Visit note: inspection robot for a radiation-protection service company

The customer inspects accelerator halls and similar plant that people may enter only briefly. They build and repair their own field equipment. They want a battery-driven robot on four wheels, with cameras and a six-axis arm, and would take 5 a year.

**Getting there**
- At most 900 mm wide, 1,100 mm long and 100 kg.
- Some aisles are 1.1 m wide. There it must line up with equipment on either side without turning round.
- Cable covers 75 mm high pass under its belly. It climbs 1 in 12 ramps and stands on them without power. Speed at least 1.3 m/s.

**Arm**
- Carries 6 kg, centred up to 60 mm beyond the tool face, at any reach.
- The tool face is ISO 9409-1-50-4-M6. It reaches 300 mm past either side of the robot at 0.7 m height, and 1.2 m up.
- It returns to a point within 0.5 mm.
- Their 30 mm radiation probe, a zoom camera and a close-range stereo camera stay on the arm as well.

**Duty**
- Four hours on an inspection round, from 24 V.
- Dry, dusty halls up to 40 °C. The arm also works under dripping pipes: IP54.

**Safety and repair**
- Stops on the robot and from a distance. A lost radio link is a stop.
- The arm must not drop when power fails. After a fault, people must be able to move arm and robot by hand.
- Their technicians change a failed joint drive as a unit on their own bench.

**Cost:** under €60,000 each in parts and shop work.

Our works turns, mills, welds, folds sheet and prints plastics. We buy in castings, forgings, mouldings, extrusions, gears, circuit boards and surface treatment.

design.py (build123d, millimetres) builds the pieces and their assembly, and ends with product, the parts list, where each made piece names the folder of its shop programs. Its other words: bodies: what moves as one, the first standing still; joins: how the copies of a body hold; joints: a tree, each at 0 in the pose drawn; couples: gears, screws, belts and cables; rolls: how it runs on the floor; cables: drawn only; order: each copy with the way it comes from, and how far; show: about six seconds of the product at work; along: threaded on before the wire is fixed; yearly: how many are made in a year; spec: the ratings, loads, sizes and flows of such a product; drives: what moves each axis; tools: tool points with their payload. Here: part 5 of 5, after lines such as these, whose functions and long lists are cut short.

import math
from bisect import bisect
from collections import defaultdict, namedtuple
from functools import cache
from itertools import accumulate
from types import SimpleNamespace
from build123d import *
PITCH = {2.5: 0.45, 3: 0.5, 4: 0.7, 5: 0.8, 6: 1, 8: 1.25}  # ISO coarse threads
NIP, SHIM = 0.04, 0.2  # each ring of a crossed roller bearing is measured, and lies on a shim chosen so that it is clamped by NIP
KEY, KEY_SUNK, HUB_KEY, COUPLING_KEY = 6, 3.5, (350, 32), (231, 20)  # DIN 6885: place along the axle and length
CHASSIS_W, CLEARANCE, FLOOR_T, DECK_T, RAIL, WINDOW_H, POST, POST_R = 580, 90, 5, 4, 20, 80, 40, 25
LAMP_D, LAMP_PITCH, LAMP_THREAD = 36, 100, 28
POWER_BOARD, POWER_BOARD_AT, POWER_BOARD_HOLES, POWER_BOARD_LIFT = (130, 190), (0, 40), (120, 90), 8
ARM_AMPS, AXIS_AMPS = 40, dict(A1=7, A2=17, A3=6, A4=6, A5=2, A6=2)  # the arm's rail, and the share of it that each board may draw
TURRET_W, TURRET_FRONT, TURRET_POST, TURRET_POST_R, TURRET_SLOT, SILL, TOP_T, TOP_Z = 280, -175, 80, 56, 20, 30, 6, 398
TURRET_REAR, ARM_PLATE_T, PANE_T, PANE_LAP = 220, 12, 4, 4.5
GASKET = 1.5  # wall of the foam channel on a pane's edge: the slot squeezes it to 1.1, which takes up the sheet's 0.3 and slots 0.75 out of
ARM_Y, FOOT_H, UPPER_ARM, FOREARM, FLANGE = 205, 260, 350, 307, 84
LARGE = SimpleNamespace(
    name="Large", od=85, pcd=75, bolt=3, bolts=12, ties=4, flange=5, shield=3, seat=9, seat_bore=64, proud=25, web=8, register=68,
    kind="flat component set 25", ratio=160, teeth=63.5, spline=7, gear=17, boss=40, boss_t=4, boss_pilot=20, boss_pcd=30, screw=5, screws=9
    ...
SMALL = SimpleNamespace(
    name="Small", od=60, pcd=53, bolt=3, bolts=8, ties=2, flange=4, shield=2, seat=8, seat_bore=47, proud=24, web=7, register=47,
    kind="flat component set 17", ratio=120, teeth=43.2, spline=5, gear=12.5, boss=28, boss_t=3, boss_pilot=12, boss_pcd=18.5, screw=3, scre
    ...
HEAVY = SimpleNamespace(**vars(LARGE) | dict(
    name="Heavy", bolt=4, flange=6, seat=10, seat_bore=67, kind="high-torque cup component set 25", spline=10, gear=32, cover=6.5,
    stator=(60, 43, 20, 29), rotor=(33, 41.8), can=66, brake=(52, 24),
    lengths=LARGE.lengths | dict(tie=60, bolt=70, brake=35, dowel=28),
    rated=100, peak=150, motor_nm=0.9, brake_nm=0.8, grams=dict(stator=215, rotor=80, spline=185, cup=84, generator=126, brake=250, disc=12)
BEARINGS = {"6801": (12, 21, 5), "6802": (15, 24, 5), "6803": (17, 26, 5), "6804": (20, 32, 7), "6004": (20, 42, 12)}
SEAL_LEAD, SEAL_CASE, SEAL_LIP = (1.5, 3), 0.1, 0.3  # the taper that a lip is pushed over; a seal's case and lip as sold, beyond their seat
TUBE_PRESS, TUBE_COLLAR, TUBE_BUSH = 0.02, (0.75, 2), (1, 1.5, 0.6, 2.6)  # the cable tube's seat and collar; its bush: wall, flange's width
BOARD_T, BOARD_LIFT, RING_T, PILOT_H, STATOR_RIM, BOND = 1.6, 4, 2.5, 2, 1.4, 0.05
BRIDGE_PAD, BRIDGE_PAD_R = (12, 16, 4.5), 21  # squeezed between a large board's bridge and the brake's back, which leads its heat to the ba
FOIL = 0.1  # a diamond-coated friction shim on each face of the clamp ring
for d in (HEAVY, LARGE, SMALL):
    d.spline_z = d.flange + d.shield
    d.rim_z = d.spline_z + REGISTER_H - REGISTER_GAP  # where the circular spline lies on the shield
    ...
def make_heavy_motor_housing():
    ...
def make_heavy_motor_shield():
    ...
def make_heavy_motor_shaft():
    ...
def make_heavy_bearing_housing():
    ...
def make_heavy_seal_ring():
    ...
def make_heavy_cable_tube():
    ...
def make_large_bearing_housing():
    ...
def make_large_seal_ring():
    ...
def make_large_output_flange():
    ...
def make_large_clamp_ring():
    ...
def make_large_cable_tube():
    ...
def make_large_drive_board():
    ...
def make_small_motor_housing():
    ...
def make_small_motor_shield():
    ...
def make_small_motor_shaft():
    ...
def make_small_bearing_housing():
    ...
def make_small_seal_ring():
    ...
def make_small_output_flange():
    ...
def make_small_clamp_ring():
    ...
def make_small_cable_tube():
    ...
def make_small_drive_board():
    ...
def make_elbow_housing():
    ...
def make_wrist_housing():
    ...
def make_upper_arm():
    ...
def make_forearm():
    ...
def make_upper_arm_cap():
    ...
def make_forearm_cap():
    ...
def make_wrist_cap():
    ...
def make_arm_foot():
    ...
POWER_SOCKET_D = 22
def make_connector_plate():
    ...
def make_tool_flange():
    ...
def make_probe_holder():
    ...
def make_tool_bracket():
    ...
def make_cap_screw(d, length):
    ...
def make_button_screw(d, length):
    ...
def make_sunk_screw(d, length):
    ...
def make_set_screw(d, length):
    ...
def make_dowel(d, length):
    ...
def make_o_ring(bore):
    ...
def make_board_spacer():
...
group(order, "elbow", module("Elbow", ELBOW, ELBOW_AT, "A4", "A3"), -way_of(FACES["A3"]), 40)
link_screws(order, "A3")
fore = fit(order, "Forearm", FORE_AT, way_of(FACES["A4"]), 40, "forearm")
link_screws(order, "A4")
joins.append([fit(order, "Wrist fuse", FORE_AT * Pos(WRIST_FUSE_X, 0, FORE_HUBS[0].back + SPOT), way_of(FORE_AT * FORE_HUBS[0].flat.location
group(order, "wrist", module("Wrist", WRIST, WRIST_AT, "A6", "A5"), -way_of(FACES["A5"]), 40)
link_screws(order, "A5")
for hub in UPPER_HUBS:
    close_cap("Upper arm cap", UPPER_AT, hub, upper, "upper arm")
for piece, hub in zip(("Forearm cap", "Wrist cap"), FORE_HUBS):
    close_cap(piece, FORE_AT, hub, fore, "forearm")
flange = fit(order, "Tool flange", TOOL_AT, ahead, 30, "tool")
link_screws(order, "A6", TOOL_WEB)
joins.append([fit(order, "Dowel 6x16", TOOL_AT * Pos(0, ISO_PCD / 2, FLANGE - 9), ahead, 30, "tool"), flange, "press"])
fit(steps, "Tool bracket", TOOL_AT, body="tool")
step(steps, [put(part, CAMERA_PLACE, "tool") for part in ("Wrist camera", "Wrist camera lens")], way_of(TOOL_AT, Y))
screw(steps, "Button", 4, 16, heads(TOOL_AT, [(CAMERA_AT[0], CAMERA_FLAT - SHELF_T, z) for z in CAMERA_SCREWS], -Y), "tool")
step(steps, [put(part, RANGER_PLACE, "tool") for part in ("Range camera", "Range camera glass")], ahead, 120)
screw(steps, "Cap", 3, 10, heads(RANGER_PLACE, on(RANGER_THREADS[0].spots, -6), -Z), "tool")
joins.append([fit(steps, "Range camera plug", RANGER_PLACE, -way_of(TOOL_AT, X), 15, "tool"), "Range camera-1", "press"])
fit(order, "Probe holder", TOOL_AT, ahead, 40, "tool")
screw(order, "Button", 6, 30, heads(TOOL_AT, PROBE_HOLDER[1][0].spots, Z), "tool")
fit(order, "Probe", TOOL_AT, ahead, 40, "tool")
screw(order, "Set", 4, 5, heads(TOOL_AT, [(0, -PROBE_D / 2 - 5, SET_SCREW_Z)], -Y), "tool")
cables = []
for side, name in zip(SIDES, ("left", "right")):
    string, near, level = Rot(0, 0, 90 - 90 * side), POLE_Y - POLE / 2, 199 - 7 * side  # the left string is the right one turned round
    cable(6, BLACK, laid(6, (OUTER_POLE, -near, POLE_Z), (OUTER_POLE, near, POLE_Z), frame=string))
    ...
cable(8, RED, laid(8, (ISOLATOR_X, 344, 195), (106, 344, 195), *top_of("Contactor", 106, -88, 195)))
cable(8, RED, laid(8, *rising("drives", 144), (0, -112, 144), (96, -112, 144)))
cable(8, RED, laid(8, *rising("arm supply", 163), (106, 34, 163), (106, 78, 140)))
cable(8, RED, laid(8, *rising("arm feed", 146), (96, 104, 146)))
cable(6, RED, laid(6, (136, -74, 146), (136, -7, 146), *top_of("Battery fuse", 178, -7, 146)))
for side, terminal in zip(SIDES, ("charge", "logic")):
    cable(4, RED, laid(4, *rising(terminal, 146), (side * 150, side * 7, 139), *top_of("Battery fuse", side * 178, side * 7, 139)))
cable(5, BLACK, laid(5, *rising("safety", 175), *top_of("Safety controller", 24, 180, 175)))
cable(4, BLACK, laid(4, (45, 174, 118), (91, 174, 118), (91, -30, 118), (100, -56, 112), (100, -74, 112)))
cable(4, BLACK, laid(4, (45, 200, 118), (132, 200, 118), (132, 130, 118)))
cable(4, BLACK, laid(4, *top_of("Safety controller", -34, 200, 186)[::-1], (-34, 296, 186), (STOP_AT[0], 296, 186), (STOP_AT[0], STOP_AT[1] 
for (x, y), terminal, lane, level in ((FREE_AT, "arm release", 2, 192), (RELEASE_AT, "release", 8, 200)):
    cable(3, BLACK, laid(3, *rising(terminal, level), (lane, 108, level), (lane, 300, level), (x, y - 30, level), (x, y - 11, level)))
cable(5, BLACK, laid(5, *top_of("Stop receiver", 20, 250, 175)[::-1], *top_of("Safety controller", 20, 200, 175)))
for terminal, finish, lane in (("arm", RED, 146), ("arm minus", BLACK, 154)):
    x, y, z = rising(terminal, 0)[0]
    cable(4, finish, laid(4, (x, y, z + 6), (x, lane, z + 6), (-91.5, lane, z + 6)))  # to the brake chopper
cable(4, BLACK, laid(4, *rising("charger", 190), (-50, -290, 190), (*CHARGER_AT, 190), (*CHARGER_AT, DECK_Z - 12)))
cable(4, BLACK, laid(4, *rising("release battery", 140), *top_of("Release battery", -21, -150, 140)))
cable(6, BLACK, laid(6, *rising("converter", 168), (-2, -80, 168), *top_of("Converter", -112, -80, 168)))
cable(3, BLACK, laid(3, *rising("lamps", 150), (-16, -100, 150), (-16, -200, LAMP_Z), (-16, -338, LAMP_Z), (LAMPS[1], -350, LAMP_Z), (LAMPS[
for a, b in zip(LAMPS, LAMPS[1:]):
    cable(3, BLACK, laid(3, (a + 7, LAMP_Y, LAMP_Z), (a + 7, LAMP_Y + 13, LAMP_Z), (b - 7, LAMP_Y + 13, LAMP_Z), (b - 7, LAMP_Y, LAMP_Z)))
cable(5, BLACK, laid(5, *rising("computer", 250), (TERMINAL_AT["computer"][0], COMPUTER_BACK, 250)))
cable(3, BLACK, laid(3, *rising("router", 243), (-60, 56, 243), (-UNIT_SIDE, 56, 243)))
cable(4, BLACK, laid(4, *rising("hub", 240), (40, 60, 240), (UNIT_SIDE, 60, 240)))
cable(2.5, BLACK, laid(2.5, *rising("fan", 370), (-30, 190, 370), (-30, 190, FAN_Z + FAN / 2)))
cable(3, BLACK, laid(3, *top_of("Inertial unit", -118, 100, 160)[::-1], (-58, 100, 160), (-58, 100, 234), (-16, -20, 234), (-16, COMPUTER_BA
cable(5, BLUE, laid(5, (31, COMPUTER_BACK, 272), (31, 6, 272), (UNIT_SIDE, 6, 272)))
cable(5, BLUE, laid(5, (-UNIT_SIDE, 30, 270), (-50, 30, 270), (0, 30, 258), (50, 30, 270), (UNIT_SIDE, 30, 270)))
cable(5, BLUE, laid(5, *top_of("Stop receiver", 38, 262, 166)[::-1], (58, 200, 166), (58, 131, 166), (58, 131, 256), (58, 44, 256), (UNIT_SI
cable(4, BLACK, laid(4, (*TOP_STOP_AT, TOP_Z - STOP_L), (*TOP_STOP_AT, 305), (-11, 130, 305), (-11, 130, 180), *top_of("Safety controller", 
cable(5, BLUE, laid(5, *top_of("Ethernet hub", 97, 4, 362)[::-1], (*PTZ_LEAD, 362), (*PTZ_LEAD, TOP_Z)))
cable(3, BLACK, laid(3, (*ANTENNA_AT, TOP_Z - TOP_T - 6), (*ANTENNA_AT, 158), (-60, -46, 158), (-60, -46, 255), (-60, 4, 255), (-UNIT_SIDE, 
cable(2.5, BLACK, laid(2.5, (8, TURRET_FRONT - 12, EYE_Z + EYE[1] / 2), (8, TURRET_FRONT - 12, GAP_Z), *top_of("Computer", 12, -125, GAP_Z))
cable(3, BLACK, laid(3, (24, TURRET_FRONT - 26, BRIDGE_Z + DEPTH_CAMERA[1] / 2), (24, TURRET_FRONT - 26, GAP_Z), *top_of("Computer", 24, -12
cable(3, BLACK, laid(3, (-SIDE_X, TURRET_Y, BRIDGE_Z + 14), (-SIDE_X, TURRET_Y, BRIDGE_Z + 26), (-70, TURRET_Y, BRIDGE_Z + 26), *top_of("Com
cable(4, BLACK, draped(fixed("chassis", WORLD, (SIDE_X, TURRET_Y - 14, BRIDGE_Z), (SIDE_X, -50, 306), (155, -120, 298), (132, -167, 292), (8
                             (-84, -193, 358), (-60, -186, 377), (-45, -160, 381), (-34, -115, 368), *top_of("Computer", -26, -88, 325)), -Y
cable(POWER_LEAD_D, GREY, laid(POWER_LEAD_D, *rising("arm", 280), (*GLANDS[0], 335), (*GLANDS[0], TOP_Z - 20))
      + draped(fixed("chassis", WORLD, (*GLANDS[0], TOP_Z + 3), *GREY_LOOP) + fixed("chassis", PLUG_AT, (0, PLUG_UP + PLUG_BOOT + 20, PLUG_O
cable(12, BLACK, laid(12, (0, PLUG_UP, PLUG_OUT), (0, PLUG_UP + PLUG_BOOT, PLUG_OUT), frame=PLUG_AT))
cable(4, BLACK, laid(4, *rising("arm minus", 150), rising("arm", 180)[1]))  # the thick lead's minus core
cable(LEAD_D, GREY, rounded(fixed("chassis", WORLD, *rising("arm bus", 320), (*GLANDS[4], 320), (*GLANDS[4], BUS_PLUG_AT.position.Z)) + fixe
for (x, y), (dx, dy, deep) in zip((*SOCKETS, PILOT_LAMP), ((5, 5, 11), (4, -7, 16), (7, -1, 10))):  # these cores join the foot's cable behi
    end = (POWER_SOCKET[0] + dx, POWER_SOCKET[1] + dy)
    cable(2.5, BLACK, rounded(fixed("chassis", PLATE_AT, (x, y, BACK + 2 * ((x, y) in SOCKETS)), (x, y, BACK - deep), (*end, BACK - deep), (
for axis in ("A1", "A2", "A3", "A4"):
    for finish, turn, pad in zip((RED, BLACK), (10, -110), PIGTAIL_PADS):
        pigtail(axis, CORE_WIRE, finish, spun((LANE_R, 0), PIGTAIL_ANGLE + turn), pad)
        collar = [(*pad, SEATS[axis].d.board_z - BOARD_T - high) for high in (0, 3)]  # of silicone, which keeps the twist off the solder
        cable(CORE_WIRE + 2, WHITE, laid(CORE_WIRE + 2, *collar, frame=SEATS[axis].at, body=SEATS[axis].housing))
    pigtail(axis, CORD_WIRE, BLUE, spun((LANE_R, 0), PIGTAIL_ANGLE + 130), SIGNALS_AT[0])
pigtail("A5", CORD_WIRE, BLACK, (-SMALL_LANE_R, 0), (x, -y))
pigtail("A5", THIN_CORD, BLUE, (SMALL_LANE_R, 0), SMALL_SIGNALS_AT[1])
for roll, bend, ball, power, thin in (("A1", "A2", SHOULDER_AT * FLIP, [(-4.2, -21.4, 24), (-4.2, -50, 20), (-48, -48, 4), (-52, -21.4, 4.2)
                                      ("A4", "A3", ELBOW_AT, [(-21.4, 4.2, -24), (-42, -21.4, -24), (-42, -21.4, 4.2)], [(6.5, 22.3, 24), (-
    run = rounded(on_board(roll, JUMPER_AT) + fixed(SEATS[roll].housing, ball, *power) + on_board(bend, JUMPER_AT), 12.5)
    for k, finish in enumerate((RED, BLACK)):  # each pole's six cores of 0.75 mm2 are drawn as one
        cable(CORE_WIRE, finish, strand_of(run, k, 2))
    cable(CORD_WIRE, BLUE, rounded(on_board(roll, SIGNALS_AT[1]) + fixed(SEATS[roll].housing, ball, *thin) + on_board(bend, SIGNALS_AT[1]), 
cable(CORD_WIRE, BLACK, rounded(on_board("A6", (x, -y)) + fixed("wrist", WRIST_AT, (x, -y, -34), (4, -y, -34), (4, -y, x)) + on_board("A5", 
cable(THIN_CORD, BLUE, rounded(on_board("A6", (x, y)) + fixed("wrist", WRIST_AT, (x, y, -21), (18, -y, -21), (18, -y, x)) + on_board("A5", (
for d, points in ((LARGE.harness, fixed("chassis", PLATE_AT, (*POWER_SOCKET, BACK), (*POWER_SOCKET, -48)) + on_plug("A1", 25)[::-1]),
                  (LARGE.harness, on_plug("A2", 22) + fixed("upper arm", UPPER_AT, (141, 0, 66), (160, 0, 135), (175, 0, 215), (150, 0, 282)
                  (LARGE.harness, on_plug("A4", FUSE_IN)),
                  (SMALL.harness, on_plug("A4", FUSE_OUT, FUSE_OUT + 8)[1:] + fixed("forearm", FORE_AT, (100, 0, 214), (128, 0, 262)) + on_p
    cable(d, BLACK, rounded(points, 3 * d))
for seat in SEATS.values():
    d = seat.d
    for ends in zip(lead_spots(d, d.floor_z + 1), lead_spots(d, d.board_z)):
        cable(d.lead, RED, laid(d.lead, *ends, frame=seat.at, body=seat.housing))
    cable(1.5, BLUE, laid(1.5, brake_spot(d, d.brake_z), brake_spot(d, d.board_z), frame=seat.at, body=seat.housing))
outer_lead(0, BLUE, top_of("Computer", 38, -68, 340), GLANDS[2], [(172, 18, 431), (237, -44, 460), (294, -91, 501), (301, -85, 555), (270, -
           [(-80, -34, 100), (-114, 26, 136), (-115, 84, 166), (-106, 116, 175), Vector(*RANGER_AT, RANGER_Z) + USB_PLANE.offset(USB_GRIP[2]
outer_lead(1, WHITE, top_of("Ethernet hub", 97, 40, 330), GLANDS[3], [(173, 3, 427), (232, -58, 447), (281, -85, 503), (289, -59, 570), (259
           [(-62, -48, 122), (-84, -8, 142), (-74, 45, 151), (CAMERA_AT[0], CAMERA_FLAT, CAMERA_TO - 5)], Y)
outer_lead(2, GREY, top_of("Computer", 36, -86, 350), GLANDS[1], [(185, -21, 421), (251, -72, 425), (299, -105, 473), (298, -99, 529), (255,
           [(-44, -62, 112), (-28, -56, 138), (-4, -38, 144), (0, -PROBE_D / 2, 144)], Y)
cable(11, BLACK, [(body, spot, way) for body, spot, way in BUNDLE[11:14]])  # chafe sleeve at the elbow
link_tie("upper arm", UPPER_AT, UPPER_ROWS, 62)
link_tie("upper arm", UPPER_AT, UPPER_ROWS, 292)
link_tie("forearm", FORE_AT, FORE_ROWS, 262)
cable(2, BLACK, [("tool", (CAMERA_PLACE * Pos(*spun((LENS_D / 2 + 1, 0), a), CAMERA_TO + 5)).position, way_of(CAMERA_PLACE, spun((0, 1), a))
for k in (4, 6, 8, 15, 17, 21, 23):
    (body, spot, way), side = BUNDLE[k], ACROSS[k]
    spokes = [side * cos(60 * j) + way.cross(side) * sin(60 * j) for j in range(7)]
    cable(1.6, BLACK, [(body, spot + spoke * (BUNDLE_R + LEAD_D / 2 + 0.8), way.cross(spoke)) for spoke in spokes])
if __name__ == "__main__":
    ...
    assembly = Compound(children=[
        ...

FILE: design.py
        *[place * make_wave_generator("Large") for place in places["Large wave generator"]],  # Large wave generator
        *[place * make_circular_spline("Large") for place in places["Large circular spline"]],  # Large circular spline
        *[place * make_large_output_flange() for place in places["Large output flange"]],  # Large output flange
        *[place * make_joint_socket("Large") for place in places["Large joint socket"]],  # Large joint socket
        *[place * make_joint_plug("Large") for place in places["Large joint plug"]],  # Large joint plug
        *[place * make_large_seal_ring() for place in places["Large seal ring"]],  # Large seal ring
        *[place * make_output_seal("Large") for place in places["Large output seal"]],  # Large output seal
        *[place * make_output_bearing_inner_ring("Large") for place in places["Large output bearing inner ring"]],  # Large output bearing inner ring
        *[place * make_output_bearing_outer_ring("Large") for place in places["Large output bearing outer ring"]],  # Large output bearing outer ring
        *[place * make_large_bearing_housing() for place in places["Large bearing housing"]],  # Large bearing housing
        *[place * make_large_clamp_ring() for place in places["Large clamp ring"]],  # Large clamp ring
        *[place * make_friction_shim("Large") for place in places["Large friction shim"]],  # Large friction shim
        *[place * make_flexspline("Large") for place in places["Large flexspline"]],  # Large flexspline
        *[place * make_large_cable_tube() for place in places["Large cable tube"]],  # Large cable tube
        *[place * make_brake_body("Large") for place in places["Large brake body"]],  # Large brake body
        *[place * make_brake_disc("Large") for place in places["Large brake disc"]],  # Large brake disc
        *[place * make_motor_encoder_ring("Large") for place in places["Large motor encoder ring"]],  # Large motor encoder ring
        *[place * make_board_spacer() for place in places["Board spacer"]],  # Board spacer
        *[place * make_thermal_pad() for place in places["Thermal pad"]],  # Thermal pad
        *[place * make_large_drive_board() for place in places["Large drive board"]],  # Large drive board
        *[place * make_output_encoder_ring("Large") for place in places["Large output encoder ring"]],  # Large output encoder ring
        places["Heavy motor housing"][0] * make_heavy_motor_housing(),  # Heavy motor housing-1
        places["Heavy stator"][0] * make_stator("Heavy"),  # Heavy stator-1
        places["Heavy motor shaft"][0] * make_heavy_motor_shaft(),  # Heavy motor shaft-1
        places["Heavy rotor"][0] * make_rotor("Heavy"),  # Heavy rotor-1
        places["Heavy motor shield"][0] * make_heavy_motor_shield(),  # Heavy motor shield-1
        places["Heavy wave generator"][0] * make_wave_generator("Heavy"),  # Heavy wave generator-1
        places["Heavy circular spline"][0] * make_circular_spline("Heavy"),  # Heavy circular spline-1
        places["Heavy seal ring"][0] * make_heavy_seal_ring(),  # Heavy seal ring-1
        places["Heavy bearing housing"][0] * make_heavy_bearing_housing(),  # Heavy bearing housing-1
        places["Heavy flexspline"][0] * make_flexspline("Heavy"),  # Heavy flexspline-1
        places["Heavy cable tube"][0] * make_heavy_cable_tube(),  # Heavy cable tube-1
        places["Heavy brake body"][0] * make_brake_body("Heavy"),  # Heavy brake body-1
        places["Heavy brake disc"][0] * make_brake_disc("Heavy"),  # Heavy brake disc-1
        places["Arm foot"][0] * make_arm_foot(),  # Arm foot-1
        places["Connector plate"][0] * make_connector_plate(),  # Connector plate-1
        *[place * make_bus_socket() for place in places["Bus socket"]],  # Bus socket
        *[place * make_bus_socket_nut() for place in places["Bus socket nut"]],  # Bus socket nut
        places["Pilot lamp"][0] * make_pilot_lamp(),  # Pilot lamp-1
        places["Pilot lamp nut"][0] * make_pilot_lamp_nut(),  # Pilot lamp nut-1
        places["Power socket"][0] * make_power_socket(),  # Power socket-1
        places["Power socket nut"][0] * make_power_socket_nut(),  # Power socket nut-1
        places["Power plug"][0] * make_power_plug(),  # Power plug-1
        places["Bus plug"][0] * make_bus_plug(),  # Bus plug-1
        places["Upper arm"][0] * make_upper_arm(),  # Upper arm-1
        places["Elbow housing"][0] * make_elbow_housing(),  # Elbow housing-1
        places["Forearm"][0] * make_forearm(),  # Forearm-1
        places["Wrist fuse"][0] * make_wrist_fuse(),  # Wrist fuse-1
        places["Wrist housing"][0] * make_wrist_housing(),  # Wrist housing-1
        *[place * make_small_motor_housing() for place in places["Small motor housing"]],  # Small motor housing
        *[place * make_stator("Small") for place in places["Small stator"]],  # Small stator
        *[place * make_input_seal("Small") for place in places["Small input seal"]],  # Small input seal
        *[place * make_tube_seal("Small") for place in places["Small tube seal"]],  # Small tube seal
        *[place * make_tube_bush("Small") for place in places["Small tube bush"]],  # Small tube bush
        *[place * make_inner_shim("Small") for place in places["Small inner shim"]],  # Small inner shim
        *[place * make_outer_shim("Small") for place in places["Small outer shim"]],  # Small outer shim
        *[place * make_small_motor_shaft() for place in places["Small motor shaft"]],  # Small motor shaft
        *[place * make_rotor("Small") for place in places["Small rotor"]],  # Small rotor
        *[place * make_inner_ring("6802") for place in places["Bearing 6802 inner ring"]],  # Bearing 6802 inner ring
        *[place * make_outer_ring("6802") for place in places["Bearing 6802 outer ring"]],  # Bearing 6802 outer ring
        *[place * make_inner_ring("6801") for place in places["Bearing 6801 inner ring"]],  # Bearing 6801 inner ring
        *[place * make_outer_ring("6801") for place in places["Bearing 6801 outer ring"]],  # Bearing 6801 outer ring
        *[place * make_small_motor_shield() for place in places["Small motor shield"]],  # Small motor shield
        *[place * make_wave_generator("Small") for place in places["Small wave generator"]],  # Small wave generator
        *[place * make_circular_spline("Small") for place in places["Small circular spline"]],  # Small circular spline
        *[place * make_small_output_flange() for place in places["Small output flange"]],  # Small output flange

        places["Small blind plug"][0] * make_blind_plug("Small"),  # Small blind plug-1
        *[place * make_small_seal_ring() for place in places["Small seal ring"]],  # Small seal ring
        *[place * make_output_seal("Small") for place in places["Small output seal"]],  # Small output seal
        *[place * make_output_bearing_inner_ring("Small") for place in places["Small output bearing inner ring"]],  # Small output bearing inner ring
        *[place * make_output_bearing_outer_ring("Small") for place in places["Small output bearing outer ring"]],  # Small output bearing outer ring
        *[place * make_small_bearing_housing() for place in places["Small bearing housing"]],  # Small bearing housing
        *[place * make_small_clamp_ring() for place in places["Small clamp ring"]],  # Small clamp ring
        *[place * make_friction_shim("Small") for place in places["Small friction shim"]],  # Small friction shim
        *[place * make_flexspline("Small") for place in places["Small flexspline"]],  # Small flexspline
        *[place * make_small_cable_tube() for place in places["Small cable tube"]],  # Small cable tube
        *[place * make_brake_body("Small") for place in places["Small brake body"]],  # Small brake body
        *[place * make_brake_disc("Small") for place in places["Small brake disc"]],  # Small brake disc
        *[place * make_motor_encoder_ring("Small") for place in places["Small motor encoder ring"]],  # Small motor encoder ring
        *[place * make_small_drive_board() for place in places["Small drive board"]],  # Small drive board
        *[place * make_output_encoder_ring("Small") for place in places["Small output encoder ring"]],  # Small output encoder ring
        places["Small joint socket"][0] * make_joint_socket("Small"),  # Small joint socket-1
        places["Small joint plug"][0] * make_joint_plug("Small"),  # Small joint plug-1
        *[place * make_upper_arm_cap() for place in places["Upper arm cap"]],  # Upper arm cap
        *[place * make_o_ring(60) for place in places["O-ring 60x2.5"]],  # O-ring 60x2.5
        places["Forearm cap"][0] * make_forearm_cap(),  # Forearm cap-1
        places["O-ring 66x2.5"][0] * make_o_ring(66),  # O-ring 66x2.5-1
        places["Wrist cap"][0] * make_wrist_cap(),  # Wrist cap-1
        places["O-ring 40x2.5"][0] * make_o_ring(40),  # O-ring 40x2.5-1
        places["Tool flange"][0] * make_tool_flange(),  # Tool flange-1
        places["Tool bracket"][0] * make_tool_bracket(),  # Tool bracket-1
        places["Wrist camera"][0] * make_wrist_camera(),  # Wrist camera-1
        places["Wrist camera lens"][0] * make_wrist_camera_lens(),  # Wrist camera lens-1
        places["Range camera"][0] * make_range_camera(),  # Range camera-1
        places["Range camera glass"][0] * make_range_camera_glass(),  # Range camera glass-1
        places["Range camera plug"][0] * make_range_camera_plug(),  # Range camera plug-1
        places["Probe holder"][0] * make_probe_holder(),  # Probe holder-1
        places["Probe"][0] * make_probe(),  # Probe-1
        *[place * make_button_screw(3, 8) for place in places["Button screw M3x8"]],  # Button screw M3x8
        *[place * make_button_screw(4, 6) for place in places["Button screw M4x6"]],  # Button screw M4x6
        *[place * make_button_screw(4, 10) for place in places["Button screw M4x10"]],  # Button screw M4x10
        *[place * make_button_screw(4, 12) for place in places["Button screw M4x12"]],  # Button screw M4x12
        *[place * make_button_screw(4, 16) for place in places["Button screw M4x16"]],  # Button screw M4x16
        *[place * make_button_screw(4, 35) for place in places["Button screw M4x35"]],  # Button screw M4x35
        *[place * make_button_screw(5, 10) for place in places["Button screw M5x10"]],  # Button screw M5x10
        *[place * make_button_screw(5, 12) for place in places["Button screw M5x12"]],  # Button screw M5x12
        *[place * make_button_screw(5, 16) for place in places["Button screw M5x16"]],  # Button screw M5x16
        *[place * make_button_screw(5, 35) for place in places["Button screw M5x35"]],  # Button screw M5x35
        *[place * make_button_screw(6, 20) for place in places["Button screw M6x20"]],  # Button screw M6x20
        *[place * make_button_screw(6, 30) for place in places["Button screw M6x30"]],  # Button screw M6x30
        *[place * make_button_screw(8, 8) for place in places["Button screw M8x8"]],  # Button screw M8x8
        *[place * make_button_screw(8, 20) for place in places["Button screw M8x20"]],  # Button screw M8x20
        *[place * make_cap_screw(2.5, 20) for place in places["Cap screw M2.5x20"]],  # Cap screw M2.5x20
        *[place * make_cap_screw(2.5, 25) for place in places["Cap screw M2.5x25"]],  # Cap screw M2.5x25
        *[place * make_cap_screw(2.5, 35) for place in places["Cap screw M2.5x35"]],  # Cap screw M2.5x35
        *[place * make_cap_screw(3, 6) for place in places["Cap screw M3x6"]],  # Cap screw M3x6
        *[place * make_cap_screw(3, 8) for place in places["Cap screw M3x8"]],  # Cap screw M3x8
        *[place * make_cap_screw(3, 10) for place in places["Cap screw M3x10"]],  # Cap screw M3x10
        *[place * make_cap_screw(3, 12) for place in places["Cap screw M3x12"]],  # Cap screw M3x12
        *[place * make_cap_screw(3, 35) for place in places["Cap screw M3x35"]],  # Cap screw M3x35
        *[place * make_cap_screw(3, 45) for place in places["Cap screw M3x45"]],  # Cap screw M3x45
        *[place * make_cap_screw(3, 55) for place in places["Cap screw M3x55"]],  # Cap screw M3x55
        *[place * make_cap_screw(4, 60) for place in places["Cap screw M4x60"]],  # Cap screw M4x60
        *[place * make_cap_screw(4, 70) for place in places["Cap screw M4x70"]],  # Cap screw M4x70
        *[place * make_cap_screw(5, 10) for place in places["Cap screw M5x10"]],  # Cap screw M5x10
        *[place * make_cap_screw(5, 14) for place in places["Cap screw M5x14"]],  # Cap screw M5x14
        *[place * make_cap_screw(5, 16) for place in places["Cap screw M5x16"]],  # Cap screw M5x16
        *[place * make_cap_screw(5, 55) for place in places["Cap screw M5x55"]],  # Cap screw M5x55
        *[place * make_cap_screw(6, 20) for place in places["Cap screw M6x20"]],  # Cap screw M6x20
        *[place * make_cap_screw(6, 60) for place in places["Cap screw M6x60"]],  # Cap screw M6x60
        *[place * make_cap_screw(8, 25) for place in places["Cap screw M8x25"]],  # Cap screw M8x25
        *[place * make_dowel(3, 10) for place in places["Dowel 3x10"]],  # Dowel 3x10
        *[place * make_dowel(3, 20) for place in places["Dowel 3x20"]],  # Dowel 3x20
        *[place * make_dowel(3, 24) for place in places["Dowel 3x24"]],  # Dowel 3x24
        places["Dowel 3x28"][0] * make_dowel(3, 28),  # Dowel 3x28-1
        *[place * make_dowel(4, 12) for place in places["Dowel 4x12"]],  # Dowel 4x12
        places["Dowel 6x16"][0] * make_dowel(6, 16),  # Dowel 6x16-1
        places["Dowel 6x24"][0] * make_dowel(6, 24),  # Dowel 6x24-1
        places["Set screw M4x5"][0] * make_set_screw(4, 5),  # Set screw M4x5-1
        *[place * make_sunk_screw(3, 5) for place in places["Sunk screw M3x5"]],  # Sunk screw M3x5
    ])


def made(material, finish, *names, **more):
    return {name: {"folder": name.lower().replace(" ", "_"), "material": material, "finish": finish, **more} for name in names}


def bought(what, material, finish, grams, **more):
    return {"bought": what, "material": material, "finish": finish, "grams": grams, **more}


def tapped(patterns):
    return [{"male": False, "d": h.d, "pitch": PITCH[h.d], "from": listed(p), "to": listed(Vector(p) + h.way * h.depth)} for h in patterns for p in h.spots]


def thread(male, d, pitch, start, end):
    return [{"male": male, "d": d, "pitch": pitch, "from": [0, 0, start], "to": [0, 0, end]}]


def with_nut(piece, nut, what, material, finish, grams, d, pitch, deep, high, nut_grams, mouth=()):
    return {piece: bought(what, material, finish, grams, threads=[*thread(True, d, pitch, 0, -deep), *mouth]), nut: bought(f"panel nut M{d} x {pitch}", "brass", "nickel", nut_grams, threads=thread(False, d, pitch, 0, high))}


def shim(bore, outside):
    grams = math.pi / 4 * (outside**2 - bore**2) * SHIM * 7.85 / 1000
    return bought(f"shim ring {bore:g} x {outside:g}, chosen from a set 0.1 to 0.3 in steps of 0.02", "steel", "bright steel", round(grams, 2))


def drive_pieces(d):
    g, name = d.grams, d.name + " "
    motor = f"frameless torque motor {d.stator[0]} x {d.stator[2]}, bore {d.rotor[0]}, {d.motor_nm} N m, 24 V winding"
    gear = f"strain wave reducer, {d.kind}, {d.ratio} to 1, hollow wave generator with an H6 bore"
    cross = "crossed roller bearing {} x {} x {}, split outer ring".format(*d.cross)
    connector, (rim, floor) = f"screw-locking connector M{d.lock[0]} for power and signals, 2 pins of {d.amps} A and 5 of 2 A, keyed", mouth_of(d)
    brake = f"spring-applied brake {d.brake_nm} N m, 24 V, 6 W, {d.brake[0]} x {d.brake[1]}, splined hub"
    every = {**made("aluminium 6061-T6", "aluminium", *(name + p for p in ("motor housing", "motor shield", "bearing housing", "seal ring"))), **made("stainless steel 304", "stainless steel", name + "cable tube"),
             **made("aluminium 7075-T6", "anodised aluminium", name + "output flange"), **made("aluminium 7075-T6", "aluminium", name + "clamp ring"),
             **made("alloy steel 42CrMo4", "bright steel", name + "motor shaft"), **made("FR4", "green", name + "drive board"),
             name + "stator": bought(motor, "laminated silicon steel, potted copper", "copper", g["stator"]),
             name + "rotor": bought(motor, "steel ring with neodymium magnets", "nickel", g["rotor"]),
             name + "circular spline": bought(gear, "alloy steel", "grey steel", g["spline"]),
             name + "flexspline": bought(gear, "alloy steel", "bright steel", g["cup"]),
             name + "wave generator": bought(gear, "bearing steel", "bright steel", g["generator"]),
             name + "output bearing inner ring": bought(cross, "bearing steel", "ground steel", g.get("inner")),
             name + "output bearing outer ring": bought(cross, "bearing steel", "ground steel", g.get("outer")),
             **{name + piece: bought("rotary lip seal {} x {} x {}, nbr".format(*size), "rubber NBR", "black rubber", grams)
                for piece, size, grams in (("output seal", d.seal, 4), ("input seal", d.input_seal, 2), ("tube seal", d.tube_seal, 0.5))},
             name + "inner shim": shim(d.cross[0], d.head - 2 * SEAL_LEAD[0]), name + "outer shim": shim(d.cross[1] - 6, d.cross[1]),
             name + "friction shim": bought(f"diamond-coated friction shim {d.boss_pilot} x {d.clamp_d} x {FOIL}, {d.screws} holes, friction 0.4 in grease", "steel", "grey steel", round(d.clamp_d**2 / 2400, 1)),
             name + "tube bush": bought(f"polymer flange bush {d.tube[0]} x {d.tube[0] + 2 * TUBE_BUSH[0]} x {TUBE_BUSH[2] + TUBE_BUSH[3]:g}", "plastic", "grey plastic", 0.2),
             name + "joint socket": bought(connector + ", press-in socket", "plastic and brass", "black plastic", g.get("socket"), threads=thread(False, *d.lock, rim, floor)),
             name + "joint plug": bought(connector + ", angled plug", "plastic and brass", "black plastic", g.get("plug"), threads=thread(True, *d.lock, rim, floor + PLUG_SHORT)),
             name + "blind plug": bought(f"rubber blind plug for a {d.tube[0] + 1} mm hole", "rubber", "black rubber", 1.5),
             name + "brake body": bought(brake, "mild steel S235", "zinc steel", g["brake"]),
             name + "brake disc": bought(brake, "steel hub with linings", "black linings", g["disc"]),
             name + "motor encoder ring": bought(f"reflective optical code disc {d.disc} mm with index, on a hub with a {d.ring_bore} mm bore", "aluminium", "polished aluminium", 1.5),
             name + "output encoder ring": bought(f"encoder ring magnet {d.tube[0]} x {d.tube[0] + 6} x {RING_T}, N42SH, diametral", "sintered neodymium", "nickel", 2 if d is SMALL else 2.6)}
    return {piece: words for piece, words in every.items() if piece in places}


STANDARDS = {"Button screw": "ISO7380", "Sunk screw": "ISO10642", "Set screw": "ISO4026", "Dowel": "ISO2338"}
GEARMOTOR = "planetary gear motor 52 mm, brushless, 24 V 200 W, 26 to 1, 115 rpm, 11 N m, encoder, spring-applied brake 0.4 N m 24 V 7 W"
ZOOM, FAN_NAME = "pan-tilt-zoom network camera with servo motor, PoE 15 W", "axial fan 92 x 92 x 25, 12 V 3 W, 87 m3/h"
DEPTH_NAME, RANGER_NAME, WRIST_CAMERA = "stereo depth camera, USB, 5 V 3 W", "short-range stereo camera, USB, 5 V 2 W", "inspection camera with zoom lens, PoE 4 W"
ARM_GREY, YELLOW, AMBER, SMOKED = "#9ba3ae paint", "#f5a800 plastic", "#d8560a clear", "#4a2c2a clear"

product = {
    "name": "Wheeled inspection robot with a six-axis arm",
    "yearly": 5,
    "pieces": {
        **made("aluminium 5052-H32", "aluminium", "Floor plate", "Top plate", "Turret lid", "Battery strap", "Bearing cover", "Connector plate", "Post plate"),
        **made("aluminium 5052-H32", "black paint", "Deck plate", "Bay lid"),
        **made("aluminium 5052-H32", "polished aluminium", "Right wheel plate", "Left wheel plate"),
        **made("aluminium 6063-T6", "anodised aluminium", "End rail", "Upper side rail", "Lower side rail", "Corner post", "Front turret post", "Rear turret post", "End sill", "Side sill"),
        **made("aluminium 6061-T6", "aluminium", "Deck beam", "Upright", "Bearing block", "Motor bracket", "Arm plate", "Wheel hub", "Wheel spacer", "Roller core"),
        **made("aluminium 6061-T6", "#0c0c0e paint", "Probe holder"),
        **made("aluminium 7075-T6", "polished aluminium", "Tool flange"),
        **made("steel C45", "blackened steel", "Wheel axle"), **made("stainless steel 303", "stainless steel", "Roller axle", "Hub ring"),
        **made("TPU", "#38383c rubber", "Roller tread"),
        **made("acrylic", AMBER, "Front panel", "Rear panel", "Side panel"), **made("acrylic", SMOKED, "Inlet pane", "Inlet frame", "Side pane", "Fan pane"),
        **made("PA12", "black plastic", "Front bridge", "Tool bracket"), **made("PA12", "black plastic", "Left bridge", folder="side_bridge"), **made("PA12", YELLOW, "Side bridge", "Upper arm cap", "Forearm cap", "Wrist cap"),
        **made("aluminium A356", ARM_GREY, "Arm foot", "Shoulder housing", "Elbow housing", "Wrist housing", "Upper arm", "Forearm"),
        **made("FR4", "green", "Power board"),
        **drive_pieces(HEAVY), **drive_pieces(LARGE), **drive_pieces(SMALL),
        **{name: {"bought": name.replace("Cap screw", "ISO4762") + " 12.9", "finish": "blackened steel"} for name in places if name.startswith("Cap screw")},
        **{name: {"bought": name.replace("O-ring", "ORING"), "finish": "black rubber"} for name in places if name.startswith("O-ring")},
        **{name: {"bought": name.replace(kind, standard), "finish": "stainless steel"} for name in places for kind, standard in STANDARDS.items() if name.startswith(kind)},
        **{f"Bearing {size} {ring} ring": {"bought": "BEARING " + size} for size in BEARINGS for ring in ("inner", "outer")},
        **{f"Key {KEY}x{KEY}x{length}": bought(f"parallel key DIN6885 A {KEY} x {KEY} x {length}, steel C45", "steel C45", "bright steel", round(length * 0.27)) for _, length in (HUB_KEY, COUPLING_KEY)},
        "Pane nut": {"bought": "ISO4032 M4"},
        "End washer": bought("thick washer 8.4 x 30 x 4, steel", "steel", "blackened steel", 20),
        "Slot nut": bought("hammer nut for profile 20, slot 6, M5, steel", "steel", "zinc steel", 1.2, threads=thread(False, 5, 0.8, 1.3, -3.1)),
        "Board standoff": bought("hexagon standoff M3 x 8, male and female", "brass", "nickel", 1.5, threads=thread(True, 3, 0.5, 0, -FLOOR_T) + thread(False, 3, 0.5, POWER_BOARD_LIFT, 2)),
        "Board spacer": bought(f"spacer sleeve 2.7 x 4.5 x {BOARD_LIFT}", "brass", "nickel", 0.35),
        "Thermal pad": bought("soft thermal gap pad {} x {} x {}, 7.5 W/m K, low outgassing, tacky, punched".format(*BRIDGE_PAD), "silicone rubber", "grey rubber", 2.6),
        "Roller bush": bought("polymer flange bush 8 x 10 x 10", "plastic", "grey plastic", 0.6),
        "Gearmotor case": bought(GEARMOTOR, "steel and aluminium", "black paint", 1800, threads=tapped(GEARBOX_THREADS)),
        "Gearmotor shaft": bought(GEARMOTOR, "steel", "bright steel", 50),
        "Coupling": bought("jaw coupling 40 x 50, clamp hubs with keyways 12 and 20, 17 N m, 34 N m peak", "aluminium with a polyurethane spider", "aluminium", 130),
        "Battery": bought("sealed lead-acid battery 12 V 15 Ah, 151 x 98 x 95", "lead and ABS", "black plastic", 4200),
        "Battery pad": bought("self-adhesive foam pad 120 x 36 x 5, EPDM", "foam", "black rubber", 3),
        "Battery side pad": bought("self-adhesive foam pad 36 x 12 x 3, EPDM", "foam", "black rubber", 0.2),
        **{name: bought(f"self-adhesive foam U channel {PANE_T + 2 * GASKET:g} x {deep:g} for {PANE_T} mm sheet, EPDM, {length:g} long", "foam", "black rubber", round(deep * length / 1000, 1)) for name, (deep, length) in GASKETS.items()},
        "Wheel driver": bought("brushless servo drive 24 V, 10 A, 25 A peak, CAN, safe torque off, brake output with release input", "aluminium", "black paint", 190),
        "Contactor": bought("DC contactor 24 V coil, 100 A, with suppressor diode and mirror contact", "plastic and copper", "black plastic", 240),
        "Safety controller": bought("safety controller 24 V 3 W, 12 inputs, pulse watchdog, 4 timed relay outputs of 6 A, monitored reset, CAN", "plastic", "#f5c400 plastic", 260),
        "Stop receiver": bought("safety receiver for a wireless stop pendant, PL d, 24 V 2 W, Ethernet, two stop channels and a reset output, 0.3 s time-out", "plastic", "#f5c400 plastic", 180),
        "Release battery": bought("lithium iron phosphate battery, 8 cells, 25.6 V 1.5 Ah, cased, with protection board and 5 A fuse", "lithium cells and plastic", "black plastic", 420),
        "Brake chopper": bought("brake chopper with its resistor, 28 V, 300 W for 2 s, 15 W continuous", "aluminium", "black paint", 110),
        "Wrist fuse": bought("in-line holder with a 7.5 A mini blade fuse, 32 V, on an adhesive pad", "plastic and copper", "black plastic", 8),
        "Battery fuse": bought("bolt-down fuses 40 A and 15 A, 32 V, in a covered two-way holder", "plastic and copper", "black plastic", 90),
        "Converter": bought("DC converter 24 V to 12 V, 150 W", "aluminium", "aluminium", 380),
        "Inertial unit": bought("inertial measuring unit, USB, 5 V", "aluminium", "#d06010 paint", 55),
        "Computer": bought("compact computer with CAN, 12 V 45 W", "aluminium", "#7a2e26 paint", 700),
        "Router": bought("mobile data and Wi-Fi router, 12 V 6 W", "aluminium", "grey paint", 230),
        "Ethernet hub": bought("Ethernet hub, 8 ports with PoE, 12 V 30 W", "steel", "black paint", 220),

        "Isolator": bought("battery isolator switch 48 V 100 A", "plastic and copper", "#d8201c plastic", 110, threads=tapped(ISOLATOR_THREADS)),  # key and case are one solid, as are the stop button's head and case
        "Charging socket": bought("magnetic charging socket, 2 recessed poles, 30 V 10 A", "plastic and brass", "black plastic", 25),
        "Fan frame": bought(FAN_NAME, "PBT", "black plastic", 90), "Fan rotor": bought(FAN_NAME, "PBT", "black plastic", 50),
        "Fan guard": bought("stamped finger guard 92 x 92, holes 82.5 apart", "steel", "black paint", 27),
        "Depth camera": bought(DEPTH_NAME, "aluminium", "aluminium", 68, threads=tapped(DEPTH_THREADS)), "Depth camera glass": bought(DEPTH_NAME, "glass", "black", 4),
        "Front camera": bought("wide-angle camera, USB, 5 V 1 W", "aluminium", "black paint", 40, threads=tapped(EYE_THREADS)),
        "Right camera": bought("bullet camera, silver, USB, 5 V 1 W", "aluminium", "aluminium", 35, threads=tapped(EYE_THREADS)),
        "Left camera": bought("bullet camera, black, USB, 5 V 1 W", "aluminium", "black paint", 35, threads=tapped(EYE_THREADS)),
        "Zoom camera base": bought(ZOOM, "plastic", "#dcdde2 plastic", 600, threads=tapped(PTZ_THREADS)),
        "Zoom camera head": bought(ZOOM, "plastic", "#dcdde2 plastic", 650), "Zoom camera lens": bought(ZOOM, "plastic and glass", "black plastic", 200),
        "Power grommet": bought("split rubber grommet that grips a 9 mm cable, for a 16 mm hole in 6 mm plate", "rubber", "black rubber", 2),
        "Lead grommet": bought("split rubber grommet that grips a 4 to 5 mm cable, for a 16 mm hole in 6 mm plate", "rubber", "black rubber", 2),
        "Deck grommet": bought("rubber cable grommet, 6 mm bore, for a 10 mm hole in 4 mm plate", "rubber", "black rubber", 0.5),
        **with_nut("Front lamp", "Lamp nut", "LED panel lamp 36 mm, 12 V 2 W", "plastic", "#b9bcc4 plastic", 22, LAMP_THREAD, 1.5, LAMP_L, 5, 16),
        **with_nut("Antenna", "Antenna nut", "low Wi-Fi and mobile antenna, stud mount", "plastic", "white plastic", 12, 8, 0.75, TOP_T + 6, 3, 1.4),
        **with_nut("Stop button", "Stop button nut", "emergency stop mushroom switch, 22 mm, 2 NC, 24 V 6 A, for panels to 6 mm", "plastic", "#d8201c plastic", 55, 22, 1.5, STOP_L, 6, 12),
        **with_nut("Push button", "Push button nut", "flat push button, 22 mm, 1 NO, 24 V 3 A", "stainless steel", "stainless steel", 28, 22, 1, PUSH_L, 3, 4),
        **with_nut("Guarded button", "Guarded button nut", "push button with a guard collar, 22 mm, 1 NO, 24 V 3 A", "plastic", "black plastic", 24, 22, 1, PUSH_L, 3, 4),
        **with_nut("Bus socket", "Bus socket nut", "panel socket M12 A, 5 pins, 60 V, 4 A", "brass", "nickel", 18, 16, 1.5, 12, 3, 2.8, thread(False, BUS_THREAD, 1, *BUS_MOUTH[::-1])),
        "Bus plug": bought("straight plug M12 A, 5 pins, 60 V, 4 A, moulded on its lead", "zinc and plastic", "nickel", 16, threads=thread(True, BUS_THREAD, 1, *BUS_MOUTH[::-1])),
        **with_nut("Pilot lamp", "Pilot lamp nut", "green LED panel lamp 8 mm, 24 V", "plastic", "#50e040 plastic", 3, 8, 0.75, 14, 2, 0.6),
        **with_nut("Power socket", "Power socket nut", f"panel socket for power, 2 pins, {ARM_AMPS} A", "zinc", "nickel", 45, POWER_SOCKET_D, 1.5, 14, 3, 5, thread(False, 18, 1, 16, 4)),
        "Power plug": bought(f"angled screw-locking plug for power, 2 pins, {ARM_AMPS} A", "zinc", "nickel", 90, threads=thread(True, 18, 1, 16, 5)),
        "Probe": bought("radiation probe 30 mm, USB, 5 V 1 W", "aluminium", "#0c0c0e paint", 190),
        "Wrist camera": bought(WRIST_CAMERA, "aluminium", "#7d8088 paint", 290, threads=tapped(CAMERA_THREADS)), "Wrist camera lens": bought(WRIST_CAMERA, "aluminium and glass", "black paint", 170),
        "Range camera": bought(RANGER_NAME, "aluminium", "aluminium", 55, threads=tapped(RANGER_THREADS)), "Range camera glass": bought(RANGER_NAME, "glass", "black", 5),
        "Range camera plug": bought("USB type C plug, moulded on its lead", "plastic", "#1c6fc0 plastic", 5),
    },
    "bodies": dict(bodies),
    "joins": joins,
    "joints": joints,
    "couples": couples,
    "drives": drives,
    "tools": [{"on": "Tool flange-1", "at": listed((TOOL_AT * Pos(0, 0, FLANGE)).position), "payload_kg": 6}],
    "rolls": {"along": [0, -1, 0], "wheels": [[joint, *treads] for joint, treads in tyres.items()]},
    "cables": cables,
    "order": order,
    "show": [{"move": {"roll": 350, "camera pan": 55}, "seconds": 1.5},
             {"move": {"A1": 45, "A2": 55, "A3": -10, "A5": -60}, "seconds": 1.5},
             {"move": {"A1": -35, "A4": -60, "A6": 70, "camera pan": 5}, "seconds": 1.5},
             {"move": {"A4": 50, "A6": -60, "camera pan": 175}, "seconds": 1},
             {"move": {"A1": 0, "A2": 0, "A3": 0, "A4": 0, "A5": 0, "A6": 0, "camera pan": 0, "roll": 0}, "seconds": 1.5}],
    "spec": {"grams": 90000, "volts": 24, "run_hours": 4},
}
